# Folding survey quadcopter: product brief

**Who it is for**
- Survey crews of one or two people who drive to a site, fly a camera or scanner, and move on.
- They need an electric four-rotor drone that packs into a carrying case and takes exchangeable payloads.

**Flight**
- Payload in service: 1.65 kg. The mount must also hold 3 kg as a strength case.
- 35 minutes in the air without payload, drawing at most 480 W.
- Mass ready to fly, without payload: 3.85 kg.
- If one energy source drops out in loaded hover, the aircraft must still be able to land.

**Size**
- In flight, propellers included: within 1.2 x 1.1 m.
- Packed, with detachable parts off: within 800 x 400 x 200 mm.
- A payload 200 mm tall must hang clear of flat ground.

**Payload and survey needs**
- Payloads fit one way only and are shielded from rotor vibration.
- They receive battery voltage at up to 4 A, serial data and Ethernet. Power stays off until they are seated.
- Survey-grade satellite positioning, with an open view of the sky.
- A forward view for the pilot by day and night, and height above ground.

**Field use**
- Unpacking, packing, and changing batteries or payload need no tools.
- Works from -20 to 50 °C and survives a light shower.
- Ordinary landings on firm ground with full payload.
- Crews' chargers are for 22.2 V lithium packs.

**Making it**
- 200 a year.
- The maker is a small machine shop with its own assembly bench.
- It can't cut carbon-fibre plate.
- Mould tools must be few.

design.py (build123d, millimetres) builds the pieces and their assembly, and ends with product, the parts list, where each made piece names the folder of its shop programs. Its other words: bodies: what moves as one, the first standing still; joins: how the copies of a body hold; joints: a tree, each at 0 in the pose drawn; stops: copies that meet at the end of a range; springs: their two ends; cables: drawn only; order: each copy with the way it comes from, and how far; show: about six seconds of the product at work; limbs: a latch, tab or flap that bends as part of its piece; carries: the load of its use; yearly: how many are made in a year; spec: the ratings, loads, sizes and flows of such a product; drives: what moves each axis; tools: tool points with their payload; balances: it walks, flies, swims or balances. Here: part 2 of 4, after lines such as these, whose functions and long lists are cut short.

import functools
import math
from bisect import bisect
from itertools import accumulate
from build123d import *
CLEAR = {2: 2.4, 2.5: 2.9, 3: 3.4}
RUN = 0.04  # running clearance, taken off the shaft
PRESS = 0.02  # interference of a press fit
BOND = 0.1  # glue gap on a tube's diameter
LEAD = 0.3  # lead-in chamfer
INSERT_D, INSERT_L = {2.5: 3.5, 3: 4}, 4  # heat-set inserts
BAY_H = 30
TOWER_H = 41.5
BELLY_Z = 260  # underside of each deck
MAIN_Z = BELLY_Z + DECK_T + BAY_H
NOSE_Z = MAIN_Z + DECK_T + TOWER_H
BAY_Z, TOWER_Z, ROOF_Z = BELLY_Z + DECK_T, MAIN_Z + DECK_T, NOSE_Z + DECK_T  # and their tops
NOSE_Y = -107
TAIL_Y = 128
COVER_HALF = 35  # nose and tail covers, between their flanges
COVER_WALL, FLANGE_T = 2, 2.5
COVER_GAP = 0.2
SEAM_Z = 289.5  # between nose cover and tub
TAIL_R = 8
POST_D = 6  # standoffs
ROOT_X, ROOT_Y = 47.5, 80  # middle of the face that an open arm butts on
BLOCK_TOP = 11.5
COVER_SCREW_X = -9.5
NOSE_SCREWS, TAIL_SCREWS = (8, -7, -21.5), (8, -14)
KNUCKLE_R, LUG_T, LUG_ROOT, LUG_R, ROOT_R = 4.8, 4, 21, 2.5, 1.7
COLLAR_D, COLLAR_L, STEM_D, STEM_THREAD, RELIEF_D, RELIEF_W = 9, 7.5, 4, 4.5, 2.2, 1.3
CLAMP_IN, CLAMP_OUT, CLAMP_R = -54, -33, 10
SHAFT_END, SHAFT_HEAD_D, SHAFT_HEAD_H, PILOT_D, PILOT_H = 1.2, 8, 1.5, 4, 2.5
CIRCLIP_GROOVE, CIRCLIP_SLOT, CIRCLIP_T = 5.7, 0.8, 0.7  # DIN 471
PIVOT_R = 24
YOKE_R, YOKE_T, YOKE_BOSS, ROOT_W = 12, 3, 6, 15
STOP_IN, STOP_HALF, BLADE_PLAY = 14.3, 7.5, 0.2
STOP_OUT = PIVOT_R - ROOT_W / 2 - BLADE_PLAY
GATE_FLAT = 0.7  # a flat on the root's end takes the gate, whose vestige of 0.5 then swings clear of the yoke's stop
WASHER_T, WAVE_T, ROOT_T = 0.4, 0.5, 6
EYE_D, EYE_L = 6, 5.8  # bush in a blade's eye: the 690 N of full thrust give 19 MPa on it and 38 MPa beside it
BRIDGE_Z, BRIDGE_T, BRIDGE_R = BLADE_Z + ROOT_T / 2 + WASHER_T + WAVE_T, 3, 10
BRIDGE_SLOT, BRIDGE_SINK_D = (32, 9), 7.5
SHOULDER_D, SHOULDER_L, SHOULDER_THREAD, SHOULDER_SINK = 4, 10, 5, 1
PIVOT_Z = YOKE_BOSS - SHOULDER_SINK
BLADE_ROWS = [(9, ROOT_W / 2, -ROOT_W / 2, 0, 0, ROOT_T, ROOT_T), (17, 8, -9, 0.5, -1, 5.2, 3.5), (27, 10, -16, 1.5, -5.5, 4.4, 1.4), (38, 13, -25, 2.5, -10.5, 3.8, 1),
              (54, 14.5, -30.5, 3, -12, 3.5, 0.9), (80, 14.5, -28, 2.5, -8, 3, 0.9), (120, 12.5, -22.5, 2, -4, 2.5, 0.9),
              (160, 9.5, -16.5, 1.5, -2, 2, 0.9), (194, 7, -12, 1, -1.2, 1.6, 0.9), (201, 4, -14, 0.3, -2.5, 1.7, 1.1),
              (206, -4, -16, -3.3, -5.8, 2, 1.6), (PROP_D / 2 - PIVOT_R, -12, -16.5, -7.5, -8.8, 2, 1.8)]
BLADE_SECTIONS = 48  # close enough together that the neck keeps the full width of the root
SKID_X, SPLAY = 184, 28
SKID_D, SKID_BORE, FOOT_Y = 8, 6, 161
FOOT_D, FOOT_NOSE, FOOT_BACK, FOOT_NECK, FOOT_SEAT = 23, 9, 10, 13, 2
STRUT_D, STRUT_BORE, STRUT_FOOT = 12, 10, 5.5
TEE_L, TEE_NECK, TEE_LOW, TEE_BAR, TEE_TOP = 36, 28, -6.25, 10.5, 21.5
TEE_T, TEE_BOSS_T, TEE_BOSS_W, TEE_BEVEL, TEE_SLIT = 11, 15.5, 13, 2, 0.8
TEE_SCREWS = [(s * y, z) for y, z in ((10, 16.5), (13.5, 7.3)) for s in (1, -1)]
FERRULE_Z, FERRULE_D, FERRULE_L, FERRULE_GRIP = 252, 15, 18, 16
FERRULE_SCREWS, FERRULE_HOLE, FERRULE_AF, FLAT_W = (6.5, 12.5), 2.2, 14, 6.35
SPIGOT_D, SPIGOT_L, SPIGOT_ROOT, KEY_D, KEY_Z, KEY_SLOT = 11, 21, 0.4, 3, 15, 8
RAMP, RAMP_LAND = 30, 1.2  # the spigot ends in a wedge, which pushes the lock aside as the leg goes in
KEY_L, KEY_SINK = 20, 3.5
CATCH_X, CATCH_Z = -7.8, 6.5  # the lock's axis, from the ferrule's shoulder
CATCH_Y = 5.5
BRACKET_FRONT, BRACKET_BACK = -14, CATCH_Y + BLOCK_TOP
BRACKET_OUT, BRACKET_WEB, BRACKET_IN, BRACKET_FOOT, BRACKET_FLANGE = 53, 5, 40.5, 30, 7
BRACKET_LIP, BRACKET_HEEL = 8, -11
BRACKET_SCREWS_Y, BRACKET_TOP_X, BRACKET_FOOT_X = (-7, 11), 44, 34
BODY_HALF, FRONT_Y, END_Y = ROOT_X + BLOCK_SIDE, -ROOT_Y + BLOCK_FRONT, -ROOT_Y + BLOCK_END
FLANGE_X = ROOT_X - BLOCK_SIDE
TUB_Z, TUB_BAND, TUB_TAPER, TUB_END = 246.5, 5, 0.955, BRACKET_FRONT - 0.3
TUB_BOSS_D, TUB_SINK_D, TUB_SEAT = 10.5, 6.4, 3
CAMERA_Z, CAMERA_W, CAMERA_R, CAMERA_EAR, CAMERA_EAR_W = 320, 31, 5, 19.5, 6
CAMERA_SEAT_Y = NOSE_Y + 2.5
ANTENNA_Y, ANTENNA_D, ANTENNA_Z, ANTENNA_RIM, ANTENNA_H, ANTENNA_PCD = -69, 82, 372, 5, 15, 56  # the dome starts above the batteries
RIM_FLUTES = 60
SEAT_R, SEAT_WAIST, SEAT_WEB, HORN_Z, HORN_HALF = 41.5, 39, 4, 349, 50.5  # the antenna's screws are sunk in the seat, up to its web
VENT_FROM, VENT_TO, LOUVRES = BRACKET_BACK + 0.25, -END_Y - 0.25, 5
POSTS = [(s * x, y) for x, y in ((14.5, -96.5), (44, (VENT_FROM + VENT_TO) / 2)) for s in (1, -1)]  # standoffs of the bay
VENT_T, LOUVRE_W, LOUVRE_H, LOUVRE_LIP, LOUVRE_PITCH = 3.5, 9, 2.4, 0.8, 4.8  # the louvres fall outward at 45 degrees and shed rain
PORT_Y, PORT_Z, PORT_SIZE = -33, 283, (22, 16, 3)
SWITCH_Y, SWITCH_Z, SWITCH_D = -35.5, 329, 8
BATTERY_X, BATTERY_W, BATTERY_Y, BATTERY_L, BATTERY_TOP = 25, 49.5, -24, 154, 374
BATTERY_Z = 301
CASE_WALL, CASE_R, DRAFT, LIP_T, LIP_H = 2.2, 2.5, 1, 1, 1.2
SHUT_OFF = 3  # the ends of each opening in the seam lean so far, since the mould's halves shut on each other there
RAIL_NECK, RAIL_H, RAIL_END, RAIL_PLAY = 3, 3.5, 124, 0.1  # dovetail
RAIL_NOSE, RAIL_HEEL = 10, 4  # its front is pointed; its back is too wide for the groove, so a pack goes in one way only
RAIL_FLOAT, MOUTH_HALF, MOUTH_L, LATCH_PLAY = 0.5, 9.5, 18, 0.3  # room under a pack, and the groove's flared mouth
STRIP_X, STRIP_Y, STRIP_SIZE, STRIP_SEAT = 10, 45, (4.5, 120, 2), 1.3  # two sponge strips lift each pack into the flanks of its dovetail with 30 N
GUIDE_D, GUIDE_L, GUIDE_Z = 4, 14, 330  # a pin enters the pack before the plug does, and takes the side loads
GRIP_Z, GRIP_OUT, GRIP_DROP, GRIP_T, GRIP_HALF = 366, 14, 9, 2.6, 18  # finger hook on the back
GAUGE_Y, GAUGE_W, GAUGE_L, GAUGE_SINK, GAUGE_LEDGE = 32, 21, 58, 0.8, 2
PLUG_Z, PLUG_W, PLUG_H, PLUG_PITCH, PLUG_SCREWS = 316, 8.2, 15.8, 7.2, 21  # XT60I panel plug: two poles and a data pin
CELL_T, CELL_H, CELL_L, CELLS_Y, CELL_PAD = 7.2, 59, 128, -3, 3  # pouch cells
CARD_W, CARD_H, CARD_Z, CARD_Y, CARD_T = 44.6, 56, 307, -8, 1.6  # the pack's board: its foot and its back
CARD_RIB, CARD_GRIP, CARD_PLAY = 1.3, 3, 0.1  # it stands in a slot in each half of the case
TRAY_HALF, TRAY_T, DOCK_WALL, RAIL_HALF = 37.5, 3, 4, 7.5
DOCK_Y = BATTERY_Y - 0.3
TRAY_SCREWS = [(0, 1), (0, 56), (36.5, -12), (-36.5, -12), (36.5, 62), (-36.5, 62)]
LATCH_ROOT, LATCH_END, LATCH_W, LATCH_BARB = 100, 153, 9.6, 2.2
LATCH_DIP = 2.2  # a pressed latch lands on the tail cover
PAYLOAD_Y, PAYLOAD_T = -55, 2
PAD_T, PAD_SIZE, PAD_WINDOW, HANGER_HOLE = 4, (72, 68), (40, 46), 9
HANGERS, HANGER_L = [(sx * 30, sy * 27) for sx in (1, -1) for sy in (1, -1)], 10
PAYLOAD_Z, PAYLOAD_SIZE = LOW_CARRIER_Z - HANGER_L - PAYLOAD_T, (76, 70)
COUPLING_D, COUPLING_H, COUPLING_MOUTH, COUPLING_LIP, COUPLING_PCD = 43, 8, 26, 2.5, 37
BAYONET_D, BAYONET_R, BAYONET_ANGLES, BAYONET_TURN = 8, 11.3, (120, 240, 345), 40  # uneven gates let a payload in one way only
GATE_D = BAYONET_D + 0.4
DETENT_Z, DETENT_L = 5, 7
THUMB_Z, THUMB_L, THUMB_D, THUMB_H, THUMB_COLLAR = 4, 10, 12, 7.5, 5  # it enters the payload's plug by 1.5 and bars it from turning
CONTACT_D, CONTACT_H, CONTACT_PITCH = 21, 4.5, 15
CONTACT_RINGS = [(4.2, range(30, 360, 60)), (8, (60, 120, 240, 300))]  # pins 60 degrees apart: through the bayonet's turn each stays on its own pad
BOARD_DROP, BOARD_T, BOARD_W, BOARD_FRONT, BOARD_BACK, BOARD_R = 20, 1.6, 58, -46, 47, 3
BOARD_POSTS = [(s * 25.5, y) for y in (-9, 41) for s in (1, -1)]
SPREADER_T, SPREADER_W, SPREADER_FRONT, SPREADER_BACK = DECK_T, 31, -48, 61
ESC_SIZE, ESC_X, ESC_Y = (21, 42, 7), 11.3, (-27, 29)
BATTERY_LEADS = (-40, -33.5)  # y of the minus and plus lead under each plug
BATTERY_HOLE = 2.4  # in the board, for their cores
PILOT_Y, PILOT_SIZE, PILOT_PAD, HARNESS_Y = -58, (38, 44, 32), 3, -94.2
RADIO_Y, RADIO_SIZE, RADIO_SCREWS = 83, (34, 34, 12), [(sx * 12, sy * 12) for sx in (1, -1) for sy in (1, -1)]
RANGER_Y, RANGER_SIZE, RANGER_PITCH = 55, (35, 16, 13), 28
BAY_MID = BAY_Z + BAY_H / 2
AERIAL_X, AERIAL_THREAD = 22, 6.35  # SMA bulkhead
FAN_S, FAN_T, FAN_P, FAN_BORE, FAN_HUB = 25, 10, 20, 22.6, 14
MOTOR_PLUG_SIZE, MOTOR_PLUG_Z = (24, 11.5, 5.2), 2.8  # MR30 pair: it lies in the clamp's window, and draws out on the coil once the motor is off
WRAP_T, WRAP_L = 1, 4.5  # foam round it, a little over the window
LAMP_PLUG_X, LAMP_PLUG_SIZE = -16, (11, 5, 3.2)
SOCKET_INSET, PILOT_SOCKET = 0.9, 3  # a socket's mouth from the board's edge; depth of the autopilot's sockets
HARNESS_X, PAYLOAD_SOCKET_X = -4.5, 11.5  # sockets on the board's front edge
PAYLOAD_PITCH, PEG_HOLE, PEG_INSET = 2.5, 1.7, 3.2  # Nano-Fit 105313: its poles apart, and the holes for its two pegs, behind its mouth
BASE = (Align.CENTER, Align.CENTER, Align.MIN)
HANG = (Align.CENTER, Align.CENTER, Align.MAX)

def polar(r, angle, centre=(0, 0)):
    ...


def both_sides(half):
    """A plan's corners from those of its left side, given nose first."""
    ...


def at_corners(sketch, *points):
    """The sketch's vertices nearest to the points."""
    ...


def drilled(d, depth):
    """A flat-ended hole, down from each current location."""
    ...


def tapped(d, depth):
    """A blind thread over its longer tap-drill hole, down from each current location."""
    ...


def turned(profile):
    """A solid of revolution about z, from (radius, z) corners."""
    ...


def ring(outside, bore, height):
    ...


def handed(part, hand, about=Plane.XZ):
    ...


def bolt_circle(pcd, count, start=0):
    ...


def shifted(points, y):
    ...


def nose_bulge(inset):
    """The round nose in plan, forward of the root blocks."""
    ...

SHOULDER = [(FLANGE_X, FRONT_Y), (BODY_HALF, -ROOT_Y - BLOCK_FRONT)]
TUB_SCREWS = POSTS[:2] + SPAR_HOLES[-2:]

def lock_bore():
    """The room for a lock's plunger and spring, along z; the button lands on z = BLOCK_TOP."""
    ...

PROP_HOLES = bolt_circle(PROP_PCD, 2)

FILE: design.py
def make_motor_plug():
    """A mated MR30 pair, keyed, with its hoods; along x, as on the motor mount."""
    with BuildPart() as plug:
        with BuildSketch(Plane.YZ.offset(CLAMP_OUT)):
            with Locations((0, MOTOR_PLUG_Z)):
                SlotOverall(*MOTOR_PLUG_SIZE[1:])
        extrude(amount=-MOTOR_PLUG_SIZE[0])
    return plug.part


def make_plug_wrap():
    """Foam tape round the plug's end, so that it doesn't rattle in the clamp's window."""
    with BuildPart() as wrap:
        with BuildSketch(Plane.YZ.offset(CLAMP_OUT)):
            with Locations((0, MOTOR_PLUG_Z)):
                SlotOverall(*[size + 2 * WRAP_T for size in MOTOR_PLUG_SIZE[1:]])
                SlotOverall(*MOTOR_PLUG_SIZE[1:], mode=Mode.SUBTRACT)
        extrude(amount=-WRAP_L)
    return wrap.part


def make_lamp_plug():
    with BuildPart() as plug:
        Box(*LAMP_PLUG_SIZE, align=BASE)
        chamfer(plug.edges().filter_by(Axis.X).group_by(Axis.Z)[-1], 0.8)
    return plug.part


def make_circlip():
    inner, across = CIRCLIP_GROOVE / 2, 1.95
    with BuildPart() as clip:
        with BuildSketch():
            with Locations((0, 0.26)):
                Circle(inner + 1.04)
            with Locations((-across, -0.6 * inner), (across, -0.6 * inner)):
                Rectangle(2.4, inner + 2.7, align=(Align.CENTER, Align.MAX))
            Circle(inner + 2.7, mode=Mode.INTERSECT)
            Circle(inner, mode=Mode.SUBTRACT)
            Rectangle(1.5, 9, align=(Align.CENTER, Align.MAX), mode=Mode.SUBTRACT)
            with Locations((-across, -3.9), (across, -3.9)):
                Circle(0.6, mode=Mode.SUBTRACT)
        extrude(amount=CIRCLIP_T)
    return clip.part


# ======================================================================== propeller
PIVOTS = bolt_circle(2 * PIVOT_R, 2)


def lozenge(r):
    """A round middle joined by tangents to a blade's root at each end."""
    end = ROOT_W / 2
    lean = math.degrees(math.acos((r - end) / PIVOT_R))
    corners = [polar(r, lean), polar(end, lean, (PIVOT_R, 0))]
    with BuildSketch() as plan:
        Circle(r)
        for s in (1, -1):
            Polygon(*[(s * x, s * y) for x, y in [*[(x, -y) for x, y in corners], *corners[::-1]]], align=None)
        with Locations(*PIVOTS):
            Circle(end)
    return plan.sketch


def yoke_ends(outer):
    """The yoke's two ends in plan, from the blade stops out to outer."""
    with BuildSketch() as plan:
        add(lozenge(YOKE_R))
        Rectangle(2 * outer, 2 * STOP_HALF, mode=Mode.INTERSECT)
        Rectangle(2 * STOP_IN, 2 * YOKE_R, mode=Mode.SUBTRACT)
    return plan.sketch


def make_hub_yoke():
    with BuildPart() as yoke:
        extrude(lozenge(YOKE_R), YOKE_T)
        extrude(yoke_ends(PIVOT_R + ROOT_W), YOKE_BOSS)
        extrude(yoke_ends(STOP_OUT), BRIDGE_Z - 0.3)
        Hole(PILOT_D / 2)
        with Locations(*PROP_HOLES):
            Hole(CLEAR[3] / 2)
        with Locations(*[(x, y, YOKE_BOSS) for x, y in PIVOTS]):
            CounterBoreHole(1.5, SHOULDER_D / 2 + 0.05, SHOULDER_SINK)
    return yoke.part


def make_hub_bridge():
    with BuildPart() as bridge:
        with BuildSketch():
            add(lozenge(BRIDGE_R))
            SlotOverall(*BRIDGE_SLOT, mode=Mode.SUBTRACT)
        extrude(amount=BRIDGE_T)
        with Locations(*[(x, y, BRIDGE_T) for x, y in PIVOTS]):
            CounterBoreHole(SHOULDER_D / 2 + 0.05, BRIDGE_SINK_D / 2, BRIDGE_Z + BRIDGE_T - PIVOT_Z - SHOULDER_L)
    return bridge.part


def evenly(rows, count):
    """Rows at even steps, on curves that pass through the given ones and never overshoot them."""
    steps = [math.hypot(b[0] - a[0], 4 * max(abs(v - u) for u, v in zip(a[3:5], b[3:5]))) for a, b in zip(rows, rows[1:])]
    rates = [[(v - u) / h for u, v in zip(a, b)] for a, b, h in zip(rows, rows[1:], steps)]
    slopes = [rates[0], *([2 * p * q / (p + q) if p * q > 0 else 0 for p, q in zip(a, b)] for a, b in zip(rates, rates[1:])), rates[-1]]
    run, out = [0, *accumulate(steps)], []
    for i in range(count):
        s = i * run[-1] / (count - 1)
        k = min(bisect(run, s), len(steps)) - 1
        t, h = (s - run[k]) / steps[k], steps[k]
        out.append([(1 + 2 * t) * (1 - t) ** 2 * a + t * (1 - t) ** 2 * h * p + t * t * (3 - 2 * t) * b + t * t * (t - 1) * h * q
                    for a, b, p, q in zip(rows[k], rows[k + 1], slopes[k], slopes[k + 1])])
    return out


def aerofoil(x, y_lead, y_trail, z_lead, z_trail, thick, edge):
    """Upper and lower line of a cambered section with blunt edges."""
    stations = ((0, 0), (0.12, 0.7), (0.35, 1), (0.65, 0.7), (1, 0))  # share of the chord, of the thickness
    swell = thick - edge
    return [[Vector(x, y_lead + f * (y_trail - y_lead), z_lead + f * (z_trail - z_lead) + 2.4 * swell * f * (1 - f) + side * (edge + swell * t) / 2)
             for f, t in stations] for side in (1, -1)]


@functools.cache
def blade():
    """The blade that turns anticlockwise seen from above: pivot on z, leading edge at +y, tip turned down."""
    sections = []
    for row in evenly(BLADE_ROWS, BLADE_SECTIONS):
        upper, lower = aerofoil(*row)
        skins = [Edge.make_spline(line, parameters=[0, 0.15, 0.37, 0.66, 1]) for line in (upper, lower)]
        sections.append(Wire([skins[0], Edge.make_line(upper[-1], lower[-1]), skins[1], Edge.make_line(lower[0], upper[0])]))
    with BuildPart() as body:
        with BuildSketch():
            Circle(ROOT_W / 2)
            Rectangle(BLADE_ROWS[0][0], ROOT_W, align=(Align.MIN, Align.CENTER))
            Circle(EYE_D / 2, mode=Mode.SUBTRACT)
            with Locations((GATE_FLAT - ROOT_W / 2, 0)):
                Rectangle(ROOT_W, ROOT_W, align=(Align.MAX, Align.CENTER), mode=Mode.SUBTRACT)
        extrude(amount=ROOT_T / 2, both=True)
        add(Solid.make_loft(sections))
    return body.part


def make_blade_bush():
    with BuildPart() as bush:
        Cylinder(EYE_D / 2, EYE_L)
        chamfer(bush.edges().filter_by(GeomType.CIRCLE), LEAD)
        Hole((SHOULDER_D + RUN) / 2)
    return bush.part


def make_anticlockwise_blade():
    return blade()


def make_clockwise_blade():
    return mirror(blade(), Plane.XZ)


# ======================================================================== legs
def on_strut(x, z):
    """A point across and up the left strut, as (x, z) on the aircraft."""
    c, s = math.cos(math.radians(SPLAY)), math.sin(math.radians(SPLAY))
    return SKID_X + x * c - z * s, FOOT_D / 2 + x * s + z * c


SHOULDER_Z = FERRULE_Z + FERRULE_L
CATCH, KEY = on_strut(CATCH_X, SHOULDER_Z + CATCH_Z), on_strut(0, SHOULDER_Z + KEY_Z)


def bracket_profile():
    """The leg bracket seen from the front; it spans from the belly deck to the main deck."""
    lip, heel = on_strut(BRACKET_LIP, SHOULDER_Z), on_strut(BRACKET_HEEL, SHOULDER_Z)
    knee = lip[1] + (lip[0] - BRACKET_OUT) / math.tan(math.radians(SPLAY))
    web, under, foot = BRACKET_OUT - BRACKET_WEB, MAIN_Z - BRACKET_FLANGE, BAY_Z + BRACKET_FLANGE
    hollows = [(web, under), (web, knee - 3), (BRACKET_IN, foot), (BRACKET_OUT, knee)]
    with BuildSketch() as profile:
        Polygon(heel, lip, (BRACKET_OUT, knee), (BRACKET_OUT, MAIN_Z), (BRACKET_IN, MAIN_Z), (BRACKET_IN, under), *hollows[:3], (BRACKET_FOOT, foot),
                (BRACKET_FOOT, BAY_Z), (BRACKET_IN + 1.5, BAY_Z), (BRACKET_IN + 1.5, BELLY_Z - 4), (BRACKET_IN, BELLY_Z - 6), (BRACKET_IN, heel[1] + 3),
                (BRACKET_IN + 3, heel[1]), align=None)
        fillet(at_corners(profile, *hollows), 3.5)
        fillet(at_corners(profile, (BRACKET_IN + 1.5, BAY_Z), (BRACKET_IN + 1.5, BELLY_Z - 4)), ROOT_R + 0.8)
    return profile.sketch


def leg_bracket(hand):
    with BuildPart() as bracket:
        extrude(Plane.XZ.offset(-BRACKET_BACK) * bracket_profile(), BRACKET_BACK - BRACKET_FRONT, dir=(0, -1, 0))
        x, z = on_strut(0, SHOULDER_Z)
        with Locations(Pos(x, 0, z) * Rot(0, 180 - SPLAY, 0)):
            CounterSinkHole(SPIGOT_D / 2, SPIGOT_D / 2 + 0.5, SPIGOT_L + 0.5, 90)
        with Locations(Pos(CATCH[0], CATCH_Y, CATCH[1]) * Rot(-90, 0, 0)):
            add(lock_bore(), mode=Mode.SUBTRACT)
        with Locations(Pos(KEY[0], BRACKET_FRONT, KEY[1]) * Rot(90, 0, 0)):
            drilled(KEY_D + 0.8, KEY_SINK)
            drilled(KEY_D - PRESS, KEY_L / 2 - BRACKET_FRONT)
            drilled(KEY_D - 0.2, KEY_L / 2 - BRACKET_FRONT + 0.6)
        with Locations(*[(x, y, z) for x, z in ((BRACKET_TOP_X, MAIN_Z), (BRACKET_FOOT_X, BAY_Z + BRACKET_FLANGE)) for y in BRACKET_SCREWS_Y]):
            drilled(3, BRACKET_FLANGE + 0.5)
    return handed(bracket.part, hand, Plane.YZ)


def make_left_leg_bracket():
    return leg_bracket(1)


def make_right_leg_bracket():
    return leg_bracket(-1)


def spigot_wedge():
    """What the ferrule keeps, seen across the aircraft: x along the skid, y up the strut."""
    top, half = FERRULE_L + SPIGOT_L, FERRULE_D / 2 + 1
    foot = top - (half - RAMP_LAND / 2) / math.tan(math.radians(RAMP))
    with BuildSketch() as side:
        Polygon(*both_sides([(half, -1), (half, foot), (RAMP_LAND / 2, top)]), align=None)
    return side.sketch


def make_ferrule():
    """It has a scallop on each side, so the leg locks either way round."""
    r, spigot, bore, top = FERRULE_D / 2, (SPIGOT_D - RUN - 0.01) / 2, (STRUT_D + BOND) / 2, FERRULE_L + SPIGOT_L
    with BuildPart() as ferrule:
        add(turned([(bore + LEAD, 0), (r, 0), (r, FERRULE_L), (spigot, FERRULE_L), (spigot, top - 0.8), (spigot - 0.8, top), (0, top),
                    (0, FERRULE_GRIP), (bore, FERRULE_GRIP), (bore, LEAD)]))
        fillet(ferrule.edges().filter_by(GeomType.CIRCLE).filter_by_position(Axis.Z, FERRULE_L, FERRULE_L).sort_by(SortBy.RADIUS)[0], SPIGOT_ROOT)
        extrude(Plane.YZ * spigot_wedge(), FERRULE_D, both=True, mode=Mode.INTERSECT)
        with Locations(*[(0, s * (FERRULE_AF + 1) / 2, sum(FERRULE_SCREWS) / 2) for s in (1, -1)]):
            Box(FERRULE_D, 1, FERRULE_SCREWS[1] - FERRULE_SCREWS[0] + FLAT_W, mode=Mode.SUBTRACT)  # flats for heads and nuts
        with BuildSketch(Plane.XZ):
            with Locations(*[(s * CATCH_X, FERRULE_L + CATCH_Z) for s in (1, -1)]):
                Circle(COLLAR_D / 2 + 0.1)  # the lock's collar lies here
            with Locations((0, top)):
                SlotOverall(2 * KEY_SLOT, KEY_D + 0.2, rotation=90)  # straddles the key pin
            with Locations(*[(0, z) for z in FERRULE_SCREWS]):
                Circle(FERRULE_HOLE / 2)
        extrude(amount=FERRULE_D, both=True, mode=Mode.SUBTRACT)
    return ferrule.part


def make_strut():
    with BuildPart() as strut:
        add(ring(STRUT_D, STRUT_BORE, FERRULE_Z + FERRULE_GRIP - STRUT_FOOT))
        with Locations(*[Pos(0, 0, FERRULE_Z + z - STRUT_FOOT) * Rot(90, 0, 0) for z in FERRULE_SCREWS]):
            Cylinder(FERRULE_HOLE / 2, 2 * STRUT_D, mode=Mode.SUBTRACT)  # drilled through the ferrule once bonded
    return strut.part


def make_skid():
    return ring(SKID_D, SKID_BORE, 2 * (FOOT_Y + FOOT_SEAT))


def tee_profile():
    """The T-clamp seen along its screws: x along the skid, y up the strut."""
    with BuildSketch() as profile:
        Polygon(*both_sides([(TEE_L / 2, TEE_LOW), (TEE_L / 2, TEE_BAR), (TEE_NECK / 2, TEE_BAR + TEE_L / 2 - TEE_NECK / 2), (TEE_NECK / 2, TEE_TOP)]), align=None)
        fillet([v for v in profile.vertices() if v.Y > TEE_BAR + 1], 3.5)
    return profile.sketch


def make_tee_clamp():
    with BuildPart() as tee:
        extrude(Plane.YZ * tee_profile(), TEE_T / 2, both=True)
        with Locations((0, 0, TEE_TOP)):
            Box(TEE_BOSS_T, TEE_BOSS_W, TEE_TOP, align=HANG)
        chamfer(tee.edges().filter_by(Axis.Y).group_by(Axis.Z)[0], TEE_BEVEL)
        chamfer([e for e in tee.edges().filter_by(Axis.Z) if abs(e.center().X) > TEE_T / 2 + 1], TEE_BEVEL - 0.5)
        with Locations((0, 0, TEE_TOP)):
            CounterSinkHole(STRUT_D / 2, STRUT_D / 2 + LEAD, TEE_TOP - STRUT_FOOT, 90)
            Box(TEE_SLIT, TEE_L, TEE_TOP, align=HANG, mode=Mode.SUBTRACT)
        with Locations(Rot(90, 0, 0)):
            Cylinder(SKID_D / 2, TEE_L, mode=Mode.SUBTRACT)
        with Locations(*[Pos(TEE_T / 2, y, z) * Rot(0, 90, 0) for y, z in TEE_SCREWS]):
            drilled(CLEAR[2.5], TEE_T / 2)
            drilled(2.5, TEE_T)
    return tee.part


def make_foot():
    r = FOOT_D / 2
    with BuildPart() as foot:
        with BuildSketch(Plane.XZ) as section:
            with BuildLine():
                TangentArc((r, 0), (FOOT_NECK / 2, -FOOT_BACK), tangent=(-0.05, -1))
                Polyline((FOOT_NECK / 2, -FOOT_BACK), (SKID_D / 2 + 0.1, -FOOT_BACK), (SKID_D / 2 + 0.02, FOOT_SEAT), (0, FOOT_SEAT), (0, FOOT_NOSE),
                         (1, FOOT_NOSE), (r - 0.3, 2), (r, 0))
            make_face()
        revolve(axis=Axis.Z)
    return foot.part


# ======================================================================== covers, drawn where they sit
def tub_plan(taper, inset):
    """The tub in plan, narrowed by taper and drawn in by inset."""
    edge = [(COVER_HALF, FRONT_Y - FLANGE_T), (FLANGE_X, FRONT_Y - 0.5), SHOULDER[1], (BODY_HALF, TUB_END)]
    draw = [(0.3, 0.85), (0.7, 0.85), (1, 0.3), (1, 0)]
    half = [(x * taper - dx * inset, y + dy * inset) for (x, y), (dx, dy) in zip(edge, draw)]
    with BuildSketch() as plan:
        with BuildLine():
            Polyline(*both_sides(half))
            ThreePointArc(half[0], (0, NOSE_Y + inset), (-half[0][0], half[0][1]))
        make_face()
    return plan.sketch


def make_tub():
    band, top = TUB_Z + TUB_BAND, MAIN_Z - COVER_GAP
    with BuildPart() as tub:
        loft([Pos(0, 0, band) * tub_plan(TUB_TAPER, 0), Pos(0, 0, top) * tub_plan(1, 0)])
        extrude(Pos(0, 0, TUB_Z) * tub_plan(TUB_TAPER, -0.5), TUB_BAND)
        loft([Pos(0, 0, TUB_Z + COVER_WALL) * tub_plan(TUB_TAPER - 0.003, COVER_WALL), Pos(0, 0, top) * tub_plan(1, COVER_WALL)], mode=Mode.SUBTRACT)
        with Locations((0, TUB_END, TUB_Z)):
            Box(2 * BODY_HALF * TUB_TAPER - 1, COVER_WALL, BELLY_Z - TUB_Z, align=(Align.CENTER, Align.MAX, Align.MIN))  # rear wall
        with Locations((0, FRONT_Y + COVER_WALL, SEAM_Z - COVER_GAP)):
            Box(2 * (FLANGE_X + COVER_WALL), 30, 10, align=(Align.CENTER, Align.MAX, Align.MIN), mode=Mode.SUBTRACT)
        with Locations(*[(x, y, TUB_Z) for x, y in TUB_SCREWS]):
            Cylinder(TUB_BOSS_D / 2, BELLY_Z - TUB_Z, align=BASE)
            Cylinder(CLEAR[3] / 2, BELLY_Z - TUB_Z, align=BASE, mode=Mode.SUBTRACT)
        with BuildSketch(Plane.XY.offset(TUB_Z)):
            with Locations((0, PAYLOAD_Y)):
                Circle(COUPLING_D / 2 + 2)
            with Locations(*shifted(HANGERS, PAYLOAD_Y)):
                Circle(HANGER_HOLE / 2)
        extrude(amount=COVER_WALL, mode=Mode.SUBTRACT)
        with Locations(*[Pos(x, y, TUB_Z) * Rot(180, 0, 0) for x, y in TUB_SCREWS[2:]]):
            drilled(TUB_SINK_D, BELLY_Z - TUB_Z - TUB_SEAT)
        with Locations((BODY_HALF, PORT_Y, PORT_Z)):
            Box(COVER_WALL, PORT_SIZE[0], PORT_SIZE[1], align=(Align.MAX, Align.CENTER, Align.CENTER))  # flat seat of the service port
            Box(8, 12, 7, mode=Mode.SUBTRACT)
    return tub.part


FRONT_ARM_Z, REAR_ARM_Z = NOSE_Z - BLOCK_TOP, BAY_Z + BLOCK_TOP
NOSE_HOLES = [(s * (ROOT_X + COVER_SCREW_X), FRONT_ARM_Z + z) for z in NOSE_SCREWS for s in (1, -1)]
TAIL_HOLES = [(s * (ROOT_X + COVER_SCREW_X), REAR_ARM_Z - z) for z in TAIL_SCREWS for s in (1, -1)]
FAN_HOLES = [(sx * FAN_P / 2, sy * FAN_P / 2) for sx in (1, -1) for sy in (1, -1)]


def make_nose_cover():
    top = NOSE_Z - COVER_GAP
    with BuildPart() as cover:
        with BuildSketch(Plane.XY.offset(SEAM_Z)):
            add(nose_bulge(0))
            with Locations((0, FRONT_Y)):
                Rectangle(2 * FLANGE_X, FLANGE_T, align=(Align.CENTER, Align.MAX))
            add(nose_bulge(COVER_WALL), mode=Mode.SUBTRACT)
        extrude(amount=top - SEAM_Z)
        with BuildSketch(Plane.XZ.offset(-CAMERA_SEAT_Y)):
            with Locations((0, CAMERA_Z)):
                SlotOverall(2 * CAMERA_EAR + CAMERA_EAR_W + 0.6, CAMERA_EAR_W + 0.6)
        extrude(amount=-7)  # bosses for the camera's ears
        with BuildSketch(Plane.XZ.offset(-CAMERA_SEAT_Y)):
            with Locations((0, CAMERA_Z)):
                SlotOverall(2 * CAMERA_EAR + CAMERA_EAR_W + 0.6, CAMERA_EAR_W + 0.6)
        extrude(amount=5, mode=Mode.SUBTRACT)
        with BuildSketch(Plane.XZ.offset(-FRONT_Y)):
            with Locations((0, CAMERA_Z - 1)):
                RectangleRounded(CAMERA_W + 0.4, CAMERA_W - 1.6, CAMERA_R)
            with Locations(*[(s * CAMERA_EAR, CAMERA_Z) for s in (1, -1)]):
                Circle(0.85)
            with Locations(*NOSE_HOLES):
                Circle(CLEAR[2.5] / 2)
        extrude(amount=30, mode=Mode.SUBTRACT)
    return cover.part


def make_tail_cover():
    with BuildPart() as cover:
        with BuildSketch(Plane.XY.offset(BAY_Z + COVER_GAP)) as plan:
            with Locations((0, -FRONT_Y)):
                Rectangle(2 * COVER_HALF, TAIL_Y + FRONT_Y, align=(Align.CENTER, Align.MIN))
                fillet(plan.vertices().group_by(Axis.Y)[-1], TAIL_R)
                Rectangle(2 * FLANGE_X, FLANGE_T, align=(Align.CENTER, Align.MIN))
            with Locations((0, TAIL_Y - COVER_WALL)):
                RectangleRounded(2 * (COVER_HALF - COVER_WALL), TAIL_Y, TAIL_R - COVER_WALL, align=(Align.CENTER, Align.MAX), mode=Mode.SUBTRACT)
        extrude(amount=BAY_H - 2 * COVER_GAP)
        with BuildSketch(Plane.XZ.offset(-TAIL_Y)):
            with Locations((0, BAY_MID)):
                with GridLocations(1, 3.6, 1, 6):
                    Rectangle(FAN_BORE, 2.2)
                Circle(FAN_BORE / 2, mode=Mode.INTERSECT)  # fan grille
                with Locations(*FAN_HOLES):
                    Circle(CLEAR[2.5] / 2)
                with GridLocations(2 * AERIAL_X, 1, 2, 1):
                    Circle(AERIAL_THREAD / 2 + 0.15)
        extrude(amount=COVER_WALL, mode=Mode.SUBTRACT)
        with Locations(*[Pos(x, -FRONT_Y + FLANGE_T, z) * Rot(-90, 0, 0) for x, z in TAIL_HOLES]):
            drilled(CLEAR[2.5], FLANGE_T)
        with Locations(*[(s * BATTERY_X, TAIL_Y, TOWER_Z - LATCH_DIP) for s in (1, -1)]):
            Box(LATCH_W + 2, 2 * TAIL_R, LATCH_DIP, align=BASE, mode=Mode.SUBTRACT)  # the battery latches' stops
    return cover.part

def make_side_vent():
    """Air inlet between leg bracket and rear block; it slips over a standoff, which is its origin."""
    x, length, height = BRACKET_OUT - POSTS[2][0], VENT_TO - VENT_FROM, BAY_H - COVER_GAP
    with BuildPart() as vent:
        with BuildSketch():
            with Locations((x, 0)):
                Rectangle(VENT_T, length, align=(Align.MAX, Align.CENTER))
            Rectangle(x, COVER_WALL, align=(Align.MIN, Align.CENTER))
            Circle(POST_D / 2 + 1.8)
            Circle(POST_D / 2 + 0.15, mode=Mode.SUBTRACT)
        extrude(amount=height)
        for side in (1, -1):
            with BuildSketch(Plane.XZ.offset(side * (length / 4 - 0.25))):
                with Locations((x, (height - VENT_T - LOUVRE_H) / 2)):
                    with GridLocations(1, LOUVRE_PITCH, 1, LOUVRES):
                        Polygon((0, 0), (0, LOUVRE_H + LOUVRE_LIP), (-LOUVRE_LIP, LOUVRE_H + LOUVRE_LIP), (-VENT_T, LOUVRE_H + VENT_T),
                                (-VENT_T, VENT_T - LOUVRE_LIP), (LOUVRE_LIP - VENT_T, VENT_T - LOUVRE_LIP), align=None)
            extrude(amount=LOUVRE_W / 2, both=True, mode=Mode.SUBTRACT)
    return vent.part


def make_antenna_seat():
    """Origin on the nose deck, under the antenna's middle."""
    top, horn, back = ANTENNA_Z - ROOF_Z, HORN_Z - ROOF_Z, DOCK_Y - ANTENNA_Y
    with BuildPart() as seat:
        with BuildSketch(Plane.XZ.offset(-back)):
            Polygon(*both_sides([(BRACKET_OUT, 0), (BRACKET_OUT, 3), (HORN_HALF, horn)]), align=None)
        extrude(amount=DOCK_Y - END_Y - 0.5)  # shoulders in front of the batteries
        add(turned([(0, 0), (SEAT_R, 0), (SEAT_R, 2.5), (SEAT_WAIST, 5), (SEAT_WAIST, top - 3), (SEAT_R - 1, top - 1), (SEAT_R - 1, top), (0, top)]))
        with Locations((0, -SEAT_R + 0.7, 0)):
            Box(11, 4, top - 4, align=(Align.CENTER, Align.MIN, Align.MIN))  # forward mark
        Hole(SEAT_WAIST - 3)
        for start, height in ((-90, top), (90, INSERT_L + 3)):  # bosses for the antenna's screws, and for the deck's
            with PolarLocations(ANTENNA_PCD / 2 + 2.5, 3, start):
                Box(16, 10, height, align=BASE)
        with Locations(*bolt_circle(ANTENNA_PCD, 3, -90)):
            Hole(CLEAR[3] / 2)
        with Locations(*[Pos(x, y, 0) * Rot(180, 0, 0) for x, y in bolt_circle(ANTENNA_PCD, 3, -90)]):
            drilled(TUB_SINK_D, top - SEAT_WEB)
        with Locations(*[Pos(x, y, 0) * Rot(180, 0, 0) for x, y in bolt_circle(ANTENNA_PCD, 3, 90)]):
            drilled(INSERT_D[3], INSERT_L + 1)
    return seat.part


def groove(mouth=0):
    """Section of the groove for a battery's rail, about the middle of the pack; at its mouth it has widened to a plain channel."""
    neck, knee = RAIL_NECK + 1.4 * RAIL_PLAY, BATTERY_Z - RAIL_FLOAT - 0.4
    with BuildSketch() as section:
        Polygon(*both_sides([(mouth or neck + RAIL_H, TRAY_Z), (mouth or neck + RAIL_H, BATTERY_Z - RAIL_H),
                             (mouth or neck + BATTERY_Z - knee, knee), (mouth or neck + BATTERY_Z - knee, BATTERY_Z)]), align=None)
    return section.sketch


TRAY_Z, STRIP_Z = TOWER_Z + TRAY_T, BATTERY_Z - STRIP_SEAT


def make_battery_tray():
    front, flare = END_Y + COVER_GAP, TAIL_Y - MOUTH_L
    with BuildPart() as tray:
        with BuildSketch(Plane.XY.offset(TOWER_Z)):
            with Locations((0, DOCK_Y)):
                Rectangle(2 * BRACKET_OUT, DOCK_Y - front, align=(Align.CENTER, Align.MAX))
            with Locations((0, DOCK_Y - DOCK_WALL)):
                Rectangle(2 * (BRACKET_OUT - COVER_WALL), DOCK_Y - front, align=(Align.CENTER, Align.MAX), mode=Mode.SUBTRACT)
        extrude(amount=TOWER_H - COVER_GAP)  # the dock, which closes the back of the nose
        with BuildSketch(Plane.XY.offset(TOWER_Z)):
            with Locations((0, DOCK_Y)):
                Rectangle(2 * TRAY_HALF, TAIL_Y - DOCK_Y, align=(Align.CENTER, Align.MIN))
        extrude(amount=TRAY_T)
        with Locations(*[(s * BATTERY_X, DOCK_Y, TOWER_Z) for s in (1, -1)]):
            for half, end, top in ((TRAY_HALF - BATTERY_X, TAIL_Y, STRIP_Z), (RAIL_HALF, flare + MOUTH_L / 4, BATTERY_Z - RAIL_FLOAT)):
                Box(2 * half, end - DOCK_Y, top - TOWER_Z, align=(Align.CENTER, Align.MIN, Align.MIN))
        with Locations(*[(x, y, TOWER_Z) for x, y in TRAY_SCREWS]):
            Cylinder(INSERT_D[3], STRIP_Z - TOWER_Z, align=BASE)
        for s in (1, -1):
            x = s * BATTERY_X
            loft([Pos(x, y, 0) * (Plane.XZ * groove(mouth)) for y, mouth in ((DOCK_Y, 0), (flare, 0), (TAIL_Y, MOUTH_HALF))], ruled=True, mode=Mode.SUBTRACT)
            with Locations((x, LATCH_ROOT, TOWER_Z)):
                Box(LATCH_W + 2, TAIL_Y, TRAY_T, align=(Align.CENTER, Align.MIN, Align.MIN), mode=Mode.SUBTRACT)
            with BuildSketch(Plane.YZ.offset(x)):
                barb = RAIL_END + LATCH_PLAY
                Polygon((LATCH_ROOT, TOWER_Z), (LATCH_END, TOWER_Z), (LATCH_END, TRAY_Z), (barb + 8, TRAY_Z), (barb + 1, TRAY_Z + LATCH_BARB),
                        (barb, TRAY_Z + LATCH_BARB), (barb, TRAY_Z), (LATCH_ROOT, TRAY_Z), align=None)
            extrude(amount=LATCH_W / 2, both=True)
            with BuildSketch(Plane.XZ.offset(-DOCK_Y)):
                with Locations((x, PLUG_Z)):
                    Rectangle(PLUG_W + 0.4, PLUG_H + 0.4)
                    with GridLocations(PLUG_SCREWS, 1, 2, 1):
                        Circle(INSERT_D[2.5] / 2)
                with Locations((x, GUIDE_Z)):
                    Circle((GUIDE_D + BOND) / 2)
            extrude(amount=DOCK_WALL, mode=Mode.SUBTRACT)
        with Locations(*[Pos(x, y, TOWER_Z) * Rot(180, 0, 0) for x, y in TRAY_SCREWS]):
            drilled(INSERT_D[3], INSERT_L + 1)
        with Locations(*[(x, y, TRAY_Z) for x, y in BOARD_POSTS]):
            drilled(7, TRAY_T)  # for the heads of the board's screws
        with Locations(Pos(-BRACKET_OUT, SWITCH_Y, SWITCH_Z) * Rot(0, -90, 0)):
            drilled(SWITCH_D + 0.2, COVER_WALL)
    return tray.part


def make_tray_strip():
    with BuildPart() as strip:
        Box(*STRIP_SIZE, align=BASE)
    return strip.part


# ======================================================================== battery
def case_side(inset):
    """A battery seen from the side."""
    with BuildSketch() as side:
        with Locations((BATTERY_Y + BATTERY_L / 2, (BATTERY_Z + BATTERY_TOP) / 2)):
            RectangleRounded(BATTERY_L - 2 * inset, BATTERY_TOP - BATTERY_Z - 2 * inset, max(CASE_R - inset, 1))
    return side.sketch


def case_rail():
    """The left half of the dovetail, with its pointed nose and its heel."""
    half, low, front = RAIL_NECK + RAIL_H - 0.6, BATTERY_Z - RAIL_H, BATTERY_Y + 4
    with BuildPart() as rail:
        with BuildSketch(Plane.XZ.offset(-RAIL_END)):
            Polygon((0, BATTERY_Z + 0.5), (0, low), (half, low + 0.1), (half, low + 0.6), (RAIL_NECK - 0.5, BATTERY_Z + 0.5), align=None)
        extrude(amount=RAIL_END - front)
        with Locations((0, RAIL_END, low + 0.6)):
            Box(half, RAIL_HEEL, RAIL_H - 0.1, align=(Align.MIN, Align.MAX, Align.MIN))
        with BuildSketch(Plane.XY.offset(low)):
            Polygon((RAIL_NECK - 1, front), (half, front), (half, front + RAIL_NOSE), align=None)
        extrude(amount=RAIL_H + 0.5, mode=Mode.SUBTRACT)
    return rail.part


def case_block(wall):
    """The left half of a battery with its draft: solid, or the room inside a wall."""
    depth = BATTERY_W / 2 - wall
    with BuildPart() as block:
        loft([Plane.YZ * case_side(wall), Plane.YZ.offset(depth) * case_side(wall + depth * math.tan(math.radians(DRAFT)))])
        fillet(block.faces().sort_by(Axis.X)[-1].edges(), 0.8 if wall else 1.2)
        if not wall:
            add(case_rail())
            with BuildSketch(Plane.YZ):
                back, out = BATTERY_Y + BATTERY_L - 1, BATTERY_Y + BATTERY_L + GRIP_OUT
                Polygon((back, GRIP_Z), (back, GRIP_Z - GRIP_T), (out - GRIP_T, GRIP_Z - GRIP_T), (out - GRIP_T, GRIP_Z - GRIP_DROP), (out, GRIP_Z - GRIP_DROP),
                        (out, GRIP_Z - 1.5), (out - 1.5, GRIP_Z), align=None)
            extrude(amount=GRIP_HALF, taper=DRAFT)  # finger hook
    return block.part


def seam_notch(width, length):
    """The left half of an opening in the seam, through the lip: x from the seam, y along it. It widens toward the seam."""
    lean = (width / 2 + LIP_H) * math.tan(math.radians(SHUT_OFF))
    with BuildSketch() as notch:
        Polygon((-LIP_H, -length / 2 - lean), (width / 2, -length / 2), (width / 2, length / 2), (-LIP_H, length / 2 + lean), align=None)
    return notch.sketch


def case_openings():
    """Outline and depth of the gauge's recess, the plug's window and the guide pin's, each on the face that it opens in."""
    front = Plane.XZ.offset(-BATTERY_Y)
    return [(Pos(0, GAUGE_Y, BATTERY_TOP) * seam_notch(GAUGE_W, GAUGE_L), GAUGE_SINK),
            (front * Pos(0, PLUG_Z) * seam_notch(PLUG_W + 0.8, PLUG_H + 0.8), CASE_WALL + 1),
            (front * Pos(0, GUIDE_Z) * seam_notch(GUIDE_D + 0.2, GUIDE_D + 2), CASE_WALL + 1)]


def case_half(hand):
    """The left half has a lip, which enters a rebate in the right one."""
    with BuildPart() as half:
        add(case_block(0))
        add(case_block(CASE_WALL), mode=Mode.SUBTRACT)
        with BuildSketch(Plane.YZ.offset(BATTERY_W / 2 - CASE_WALL)):
            with Locations((CARD_Y - CARD_T / 2, CARD_Z + CARD_H / 2)):
                Rectangle(CARD_T + 2 * (CARD_PLAY + CARD_RIB), CARD_H + 2 * (CARD_PLAY + CARD_RIB))
                Rectangle(CARD_T + 2 * CARD_PLAY, CARD_H + 2 * CARD_PLAY, mode=Mode.SUBTRACT)
        extrude(amount=-CARD_GRIP)  # the board's slot, which takes the push and pull of the plug
        with BuildSketch(Plane.YZ):
            add(case_side(CASE_WALL - LIP_T - (0.1 if hand < 0 else 0)))
            if hand > 0:
                add(case_side(CASE_WALL), mode=Mode.SUBTRACT)
        extrude(amount=-LIP_H if hand > 0 else LIP_H + 0.1, mode=Mode.ADD if hand > 0 else Mode.SUBTRACT)
        for outline, depth in case_openings():
            extrude(outline, -depth, mode=Mode.SUBTRACT)
        with Locations((0, GAUGE_Y, BATTERY_TOP)):
            Box(GAUGE_W - 2 * GAUGE_LEDGE, GAUGE_L - 2 * GAUGE_LEDGE, 2 * CASE_WALL + 2, mode=Mode.SUBTRACT)
    return handed(half.part, hand, Plane.YZ)


def make_left_case_half():
    return case_half(1)


def make_right_case_half():
    return case_half(-1)


CELLS_Z = BATTERY_Z + CASE_WALL + 1
PLUG_PINS = [(PLUG_PITCH / 2, 3.5), (0, 1), (-PLUG_PITCH / 2, 3.5)]  # place and diameter


def make_cell_block():
    """Six pouch cells side by side, with a foam sheet on each flank that lets them swell; their tabs are joined at the front."""
    with BuildPart() as block:
        with Locations((0, CELLS_Y, CELLS_Z)):
            with GridLocations(CELL_T, 1, 6, 1):
                Box(CELL_T, CELL_L, CELL_H, align=(Align.CENTER, Align.MIN, Align.MIN))
        with Locations((0, CELLS_Y + CELL_L / 2, CELLS_Z + CELL_H / 2)):
            Box(BATTERY_W - 2 * CASE_WALL, CELL_L - 8, CELL_H - 6)
    return block.part


def make_cell_pad():
    """It insulates the cells' tabs from the board."""
    with BuildPart() as pad:
        with Locations((0, CELLS_Y, CELLS_Z + 4)):
            Box(26, CELL_PAD, 40, align=(Align.CENTER, Align.MAX, Align.MIN))
    return pad.part


def make_battery_board():
    """Management board with its XT60I socket."""
    face = CARD_Y - CARD_T
    with BuildPart() as board:
        with Locations((0, face, PLUG_Z)):
            Box(PLUG_W - 2.2, face - BATTERY_Y - 0.5, PLUG_H - 2.2, align=(Align.CENTER, Align.MAX, Align.CENTER))
        chamfer(board.faces().sort_by(Axis.Y)[0].edges(), 0.6)
        with Locations((0, CARD_Y, CARD_Z)):
            Box(CARD_W, CARD_T, CARD_H, align=(Align.CENTER, Align.MAX, Align.MIN))
        with Locations((0, face, CARD_Z + 36)):
            with Locations(*[(x, 0, z) for x in (-12, 0, 12) for z in (0, 13)]):
                Box(9, 2.3, 10, align=(Align.CENTER, Align.MAX, Align.CENTER))  # switches and monitor
        for z, d in PLUG_PINS:
            with Locations(Pos(0, BATTERY_Y, PLUG_Z + z) * Rot(90, 0, 0)):
                drilled(d, 9)
    return board.part


def make_charge_gauge():
    with BuildPart() as gauge:
        with Locations((0, GAUGE_Y, BATTERY_TOP - GAUGE_SINK)):
            Box(GAUGE_W - 0.4, GAUGE_L - 0.4, 0.6, align=BASE)
            Box(GAUGE_W - 2 * GAUGE_LEDGE - 1, GAUGE_L - 2 * GAUGE_LEDGE - 1, 4.5, align=HANG)
            with Locations((0, -18, 0)):
                Cylinder(6, 1.1, align=BASE)  # test button
            with Locations(*[(0, y, 0) for y in (-3, 5, 13, 21)]):
                Box(5, 4, 0.9, align=BASE)  # lamps
    return gauge.part


def make_battery_plug():
    """XT60I panel plug, tightened with a pack in place; z out of the dock's wall toward the battery, from the flange's face."""
    with BuildPart() as plug:
        Box(PLUG_SCREWS + 6, 12, 3, align=HANG)
        with Locations((0, 0, -3)):
            Box(PLUG_W, PLUG_H, 15, align=BASE)
            with Locations((0, -1, 0)):
                Box(PLUG_W, PLUG_H - 2, 11.5, align=HANG)  # hood over the solder cups
        with Locations((0, 0, 4.5)):
            Box(PLUG_W - 2, PLUG_H - 2, 8, align=BASE, mode=Mode.SUBTRACT)
            for y, d in PLUG_PINS:
                with Locations((0, y, 0)):
                    Cylinder(d / 2, 7, align=BASE)
        with GridLocations(PLUG_SCREWS, 1, 2, 1):
            drilled(CLEAR[2.5], 3)
    return plug.part


# ======================================================================== payload port
def payload_frame(hole, thickness):
    with BuildPart() as frame:
        with BuildSketch():
            RectangleRounded(*PAD_SIZE, 7)
            RectangleRounded(*PAD_WINDOW, 6, mode=Mode.SUBTRACT)
            with Locations(*HANGERS):
                Circle(hole / 2, mode=Mode.SUBTRACT)
        extrude(amount=thickness)
    return frame.part


def make_damping_pad():
    return payload_frame(POST_D + 1, PAD_T)


def make_payload_carrier():
    return payload_frame(CLEAR[3], PAYLOAD_T)


COUPLING_HOLES, CONTACT_HOLES = bolt_circle(COUPLING_PCD, 4, 45), bolt_circle(CONTACT_PITCH, 2)


def make_payload_plate():
    with BuildPart() as plate:
        with BuildSketch():
            RectangleRounded(*PAYLOAD_SIZE, 7)
            Circle(4, mode=Mode.SUBTRACT)
            with Locations(*HANGERS):
                Circle(CLEAR[3] / 2, mode=Mode.SUBTRACT)
            with Locations(*COUPLING_HOLES, *CONTACT_HOLES):
                Circle(CLEAR[2.5] / 2, mode=Mode.SUBTRACT)
            with Locations((0, COUPLING_D / 2 + THUMB_COLLAR - 1.5)):
                RectangleRounded(THUMB_D + 3, 20, 2, align=(Align.CENTER, Align.MIN), mode=Mode.SUBTRACT)  # room for the thumb screw
        extrude(amount=PAYLOAD_T)
    return plate.part


def lug_track(angle):
    """The way of a payload's lug in plan, from its gate to its stop."""
    with BuildSketch() as track:
        SlotArc(Edge.make_circle(BAYONET_R, start_angle=angle, end_angle=angle + BAYONET_TURN), BAYONET_D)
    return track.sketch


def make_payload_coupling():
    """A three-lug bayonet ring, mouth down, for a plug of 25.9 with lugs 7.8 across and 5.4 high, whose weight and the spring pins press them onto the lip.

    Each lug turns to the end of its track, where a ball plunger clicks in behind one; a thumb screw then enters a hole in the plug.
    """
    r, mouth = COUPLING_D / 2, COUPLING_MOUTH / 2
    with BuildPart() as coupling:
        add(turned([(mouth + 0.5, 0), (r - 0.8, 0), (r, 0.8), (r, COUPLING_H), (mouth, COUPLING_H), (mouth, 0.5)]))
        for angle in BAYONET_ANGLES:
            extrude(Pos(0, 0, COUPLING_LIP) * lug_track(angle), COUPLING_H, dir=(0, 0, 1), mode=Mode.SUBTRACT)
        with Locations(*[(*polar(BAYONET_R, a), COUPLING_H) for a in BAYONET_ANGLES]):
            drilled(GATE_D, COUPLING_H)
        with Locations(*[(x, y, COUPLING_H) for x, y in COUPLING_HOLES]):
            tapped(2.5, 5)
        with Locations(Pos(0, -r, DETENT_Z) * Rot(90, 0, 0)):
            drilled(4, r - mouth + 1)
        with Locations(Pos(0, r, THUMB_Z) * Rot(-90, 0, 0)):
            drilled(3, r - mouth + 1)
    return coupling.part


def make_ball_plunger():
    with BuildPart() as plunger:
        Cylinder(2, DETENT_L, align=HANG)
        Box(0.6, 4, 1.6, mode=Mode.SUBTRACT)
        with Locations((0, 0, 0.5 - DETENT_L)):
            Sphere(1.25)
    return plunger.part


def make_thumb_screw():  # DIN 464 M3
    r = THUMB_D / 2
    return turned([(0, -THUMB_L), (1.15, -THUMB_L), (1.5, 0.35 - THUMB_L), (1.5, 0), (3, 0), (3, THUMB_COLLAR), (r, THUMB_COLLAR), (r, THUMB_H - LEAD),
                   (r - LEAD, THUMB_H), (0, THUMB_H)])


def make_contact_block():
    with BuildPart() as block:
        Cylinder(CONTACT_D / 2, CONTACT_H, align=HANG)
        with Locations(*[(*polar(r, a), -CONTACT_H) for r, angles in CONTACT_RINGS for a in angles]):
            Cylinder(0.6, 2, align=HANG)
        with Locations(*CONTACT_HOLES):
            drilled(2.5, CONTACT_H)
    return block.part


# ======================================================================== electronics
def make_power_board():
    with BuildPart() as board:
        with BuildSketch():
            with Locations((0, (BOARD_FRONT + BOARD_BACK) / 2)):
                RectangleRounded(BOARD_W, BOARD_BACK - BOARD_FRONT, BOARD_R)
            with Locations(*BOARD_POSTS):
                Circle(1.6, mode=Mode.SUBTRACT)
            with Locations(*[(s * BATTERY_X, y) for s in (1, -1) for y in BATTERY_LEADS]):
                Circle(BATTERY_HOLE / 2, mode=Mode.SUBTRACT)
            with Locations(*[(PAYLOAD_SOCKET_X + s * PAYLOAD_PITCH / 2, BOARD_FRONT + SOCKET_INSET + PEG_INSET) for s in (1, -1)]):
                Circle(PEG_HOLE / 2, mode=Mode.SUBTRACT)
        extrude(amount=BOARD_T)
    return board.part


def make_heat_spreader():
    with BuildPart() as spreader:
        with BuildSketch():
            with Locations((0, (SPREADER_FRONT + SPREADER_BACK) / 2)):
                RectangleRounded(SPREADER_W, SPREADER_BACK - SPREADER_FRONT, 4)
            with Locations(*TRAY_SCREWS[:2]):
                Circle(CLEAR[3] / 2, mode=Mode.SUBTRACT)
        extrude(amount=SPREADER_T)
    return spreader.part


def make_speed_controller():
    """Finned underside on z = 0; the motor leads leave its +y end."""
    w, length, h = ESC_SIZE
    with BuildPart() as esc:
        Box(w, length, h, align=BASE)
        with Locations((0, length / 2, 0)):
            with GridLocations(3, 1, 6, 1):
                Box(1.6, length / 2 + 3, 1.8, align=(Align.CENTER, Align.MAX, Align.MIN), mode=Mode.SUBTRACT)
    return esc.part


def pilot_socket(x, y, z, turn):
    return Pos(x, y, z) * Rot(0, 0, turn) * Rot(90, 0, 0)


PILOT_SIDE, PILOT_END = PILOT_SIZE[0] / 2, PILOT_SIZE[1] / 2
PILOT_SOCKETS = {  # latching JST-GH sockets: place, facing outward, and width
    "harness": (pilot_socket(HARNESS_X, -PILOT_END, 6, 0), 19), "payload": (pilot_socket(10, -PILOT_END, 6, 0), 7),
    "camera": (pilot_socket(-10, -PILOT_SIDE, 14, 0), 7), "antenna": (Pos(-8, 0, PILOT_SIZE[2]), 12),
    "button": (pilot_socket(-PILOT_SIDE, 9, 26, -90), 5), "service": (pilot_socket(PILOT_SIDE, 6, 7, 90), 7),
    **{side: (pilot_socket(s * PILOT_SIDE, 7, 17, s * 90), 5) for side, s in (("left", 1), ("right", -1))}}


def make_autopilot():
    w, length, h = PILOT_SIZE
    with BuildPart() as pilot:
        Box(w, length, 10, align=BASE)  # carrier board in its case
        Box(w, w, h, align=BASE)
        chamfer(pilot.edges().group_by(Axis.Z)[-1], 1.5)
        for face, width in PILOT_SOCKETS.values():
            with Locations(face):
                Box(width, 4.5, PILOT_SOCKET, align=HANG, mode=Mode.SUBTRACT)
    return pilot.part


def make_autopilot_pad():
    with BuildPart() as pad:
        Box(PILOT_SIZE[0] - 10, PILOT_SIZE[1] - 4, PILOT_PAD, align=BASE)
    return pad.part


def make_radio():
    with BuildPart() as radio:
        Box(*RADIO_SIZE, align=BASE)
        fillet(radio.edges().filter_by(Axis.Z), 2)
        with Locations((0, 0, RADIO_SIZE[2])):
            with GridLocations(4, 1, 7, 1):
                Box(2, RADIO_SIZE[1], 2, align=HANG, mode=Mode.SUBTRACT)
        with Locations(*[Pos(x, y, 0) * Rot(180, 0, 0) for x, y in RADIO_SCREWS]):
            drilled(2.5, 5)
    return radio.part


def make_aerial():
    """Stub aerial on its bulkhead socket; z out of the wall."""
    r = AERIAL_THREAD / 2
    with BuildPart() as aerial:
        add(turned([(0, -8), (r, -8), (r, 0), (4.8, 0), (4.8, 9), (4, 12), (3.3, 48), (0, 48)]))
        fillet(aerial.edges().group_by(Axis.Z)[-1], 2.5)
    return aerial.part


def panel_nut(bore, flats, height=2):
    with BuildPart() as nut:
        with BuildSketch():
            RegularPolygon(flats / 2, 6, major_radius=False)
            Circle(bore / 2, mode=Mode.SUBTRACT)
        extrude(amount=height)
    return nut.part


def make_aerial_nut():
    return panel_nut(AERIAL_THREAD, 8)


def make_switch_nut():
    return panel_nut(SWITCH_D, 10)


def make_arming_switch():
    return turned([(0, -14), (SWITCH_D / 2, -14), (SWITCH_D / 2, 0), (5.2, 0), (5.2, 2.5), (4.6, 3.2), (3, 3.2), (3, 4), (0, 4)])


def make_service_port():
    """USB-C socket under its rubber flap; z out of the tub's side."""
    with BuildPart() as port:
        with BuildSketch():
            RectangleRounded(PORT_SIZE[1], PORT_SIZE[0], 3)
        extrude(amount=PORT_SIZE[2])
        chamfer(port.edges().group_by(Axis.Z)[-1], 0.8)
        Box(6.8, 11.8, 6, align=HANG)
    return port.part


def make_height_sensor():
    with BuildPart() as sensor:
        with BuildSketch():
            RectangleRounded(*RANGER_SIZE[:2], 3)
        extrude(amount=-RANGER_SIZE[2])
        with Locations(*[(x, 0, -RANGER_SIZE[2]) for x in (-6.5, 6.5)]):
            Cylinder(5, 1.5, align=BASE, mode=Mode.SUBTRACT)
        with Locations(*bolt_circle(RANGER_PITCH, 2)):
            drilled(2.5, 5)
    return sensor.part


def make_camera():
    """Night camera with four lamps; z forward from the seat of its ears, y up."""
    with BuildPart() as camera:
        with BuildSketch(Plane.XY.offset(-8)):
            with Locations((0, -1)):
                RectangleRounded(CAMERA_W, CAMERA_W - 2, CAMERA_R)
        extrude(amount=11.5)
        with BuildSketch(Plane.XY.offset(3.5)):
            with Locations((0, -1)):
                with PolarLocations(CAMERA_W / 2 + 1, 4):
                    Circle(5.5)
        extrude(amount=-1.9, mode=Mode.SUBTRACT)  # scallops between the lamps
        with Locations(*[(s * (CAMERA_W / 2 - 1.8), 0, 1.6) for s in (1, -1)]):
            Box(2, 4, 0.8, align=BASE)  # status lights
        with BuildSketch():
            SlotOverall(2 * CAMERA_EAR + CAMERA_EAR_W, CAMERA_EAR_W)
            with GridLocations(2 * CAMERA_EAR, 1, 2, 1):
                Circle(1.2, mode=Mode.SUBTRACT)
        extrude(amount=1.6)
        with Locations((0, -1, 3.5)):
            with GridLocations(19, 18, 2, 2):
                Cylinder(5.2, 1.5, align=BASE)
                with Locations((0, 0, 1)):
                    Sphere(4.3)
            add(turned([(0, 0), (7, 0), (7, 6.5), (5.6, 6.5), (4, 5), (2, 5.8), (0, 6)]))
    return camera.part


def make_antenna_base():
    with BuildPart() as base:
        r = ANTENNA_D / 2
        add(turned([(0, 0), (r - 1.2, 0), (r - 0.5, 1.5), (r, 1.5), (r, ANTENNA_RIM), (0, ANTENNA_RIM)]))
        with Locations(*[Pos(x, y, 0) * Rot(180, 0, 0) for x, y in bolt_circle(ANTENNA_PCD, 3, -90)]):
            drilled(3, ANTENNA_RIM - 0.5)
        with PolarLocations(r, RIM_FLUTES):
            Box(0.6, 0.8, ANTENNA_RIM, align=BASE, mode=Mode.SUBTRACT)
    return base.part


def make_antenna_dome():
    r = ANTENNA_D / 2
    with BuildPart() as dome:
        with BuildSketch(Plane.XZ):
            with BuildLine():
                Polyline((0, ANTENNA_H), (0, ANTENNA_RIM), (r, ANTENNA_RIM), (r, ANTENNA_H - 3.8), (r - 6, ANTENNA_H - 1))
                TangentArc((0, ANTENNA_H), (r - 6, ANTENNA_H - 1), tangent=(1, 0))
            make_face()
        revolve(axis=Axis.Z)
    return dome.part


def make_fan_frame():
    with BuildPart() as frame:
        with BuildSketch():
            RectangleRounded(FAN_S, FAN_S, 2)
            Circle(FAN_BORE / 2, mode=Mode.SUBTRACT)
            with Locations(*FAN_HOLES):
                Circle(1.4, mode=Mode.SUBTRACT)
        extrude(amount=FAN_T)
        Cylinder(FAN_HUB / 2, 1.8, align=BASE)
        with PolarLocations(FAN_BORE / 2 - 2, 3, -90):
            Box(5.5, 2.4, 1.8, align=BASE)
    return frame.part


def make_fan_rotor():
    with BuildPart() as rotor:
        with PolarLocations(FAN_HUB / 2 + 1.5, 7):
            with Locations(Pos(0, 0, FAN_T / 2 + 0.8) * Rot(50, 0, 0)):
                Box(4.4, 7, 0.6)
        with Locations((0, 0, 2.2)):
            Cylinder(FAN_HUB / 2, FAN_T - 2.7, align=BASE)
    return rotor.part


# ======================================================================== standard parts
def screw(d, length, head, height, key, button):
    """A socket screw: the head stands on z = 0 and the shank points down."""
    shank = [(0, -length), (0.38 * d, -length), (d / 2, 0.12 * d - length), (d / 2, 0), (head / 2, 0)]
    with BuildPart() as body:
        with BuildSketch(Plane.XZ):
            with BuildLine():
                if button:
                    Polyline((0.2 * head + 0.2, height), (0, height), *shank, (head / 2, 0.15 * height))
                    RadiusArc((0.2 * head + 0.2, height), (head / 2, 0.15 * height), 0.55 * head)
                else:
                    Polyline(*shank, (head / 2, 0.9 * height), (head / 2 - 0.1 * height, height), (0, height), close=True)
            make_face()
        revolve(axis=Axis.Z)
        with BuildSketch(Plane.XY.offset(height)):
            RegularPolygon(key / 2, 6, major_radius=False)
        extrude(amount=-0.55 * height, mode=Mode.SUBTRACT)
    return body.part


@functools.cache
def make_button_screw(d, length):  # ISO 7380
    return screw(d, length, *{2.5: (4.7, 1.4, 1.5), 3: (5.7, 1.65, 2)}[d], True)


@functools.cache
def make_cap_screw(d, length):  # ISO 4762
    return screw(d, length, *{2: (3.8, 2, 1.5), 2.5: (4.5, 2.5, 2), 3: (5.5, 3, 2.5)}[d], False)


def make_tapping_screw():
    with BuildPart() as body:
        add(turned([(0, -6.5), (0.2, -6.5), (1.1, -4.75), (1.1, 0), (2.1, 0), (2.1, 1), (1.4, 1.8), (0, 1.8)]))
        with Locations((0, 0, 1.8)):
            Box(2, 0.5, 1.8, mode=Mode.SUBTRACT)
            Box(0.5, 2, 1.8, mode=Mode.SUBTRACT)
    return body.part


def make_pivot_screw():
    with BuildPart() as body:
        add(turned([(0, -SHOULDER_THREAD), (1.5, -SHOULDER_THREAD), (1.5, 0), (SHOULDER_D / 2, 0), (SHOULDER_D / 2, SHOULDER_L), (3.5, SHOULDER_L),
                    (3.5, SHOULDER_L + 2), (3, SHOULDER_L + 2.5), (0, SHOULDER_L + 2.5)]))
        with BuildSketch(Plane.XY.offset(SHOULDER_L + 2.5)):
            RegularPolygon(1, 6, major_radius=False)
        extrude(amount=-1.5, mode=Mode.SUBTRACT)
    return body.part
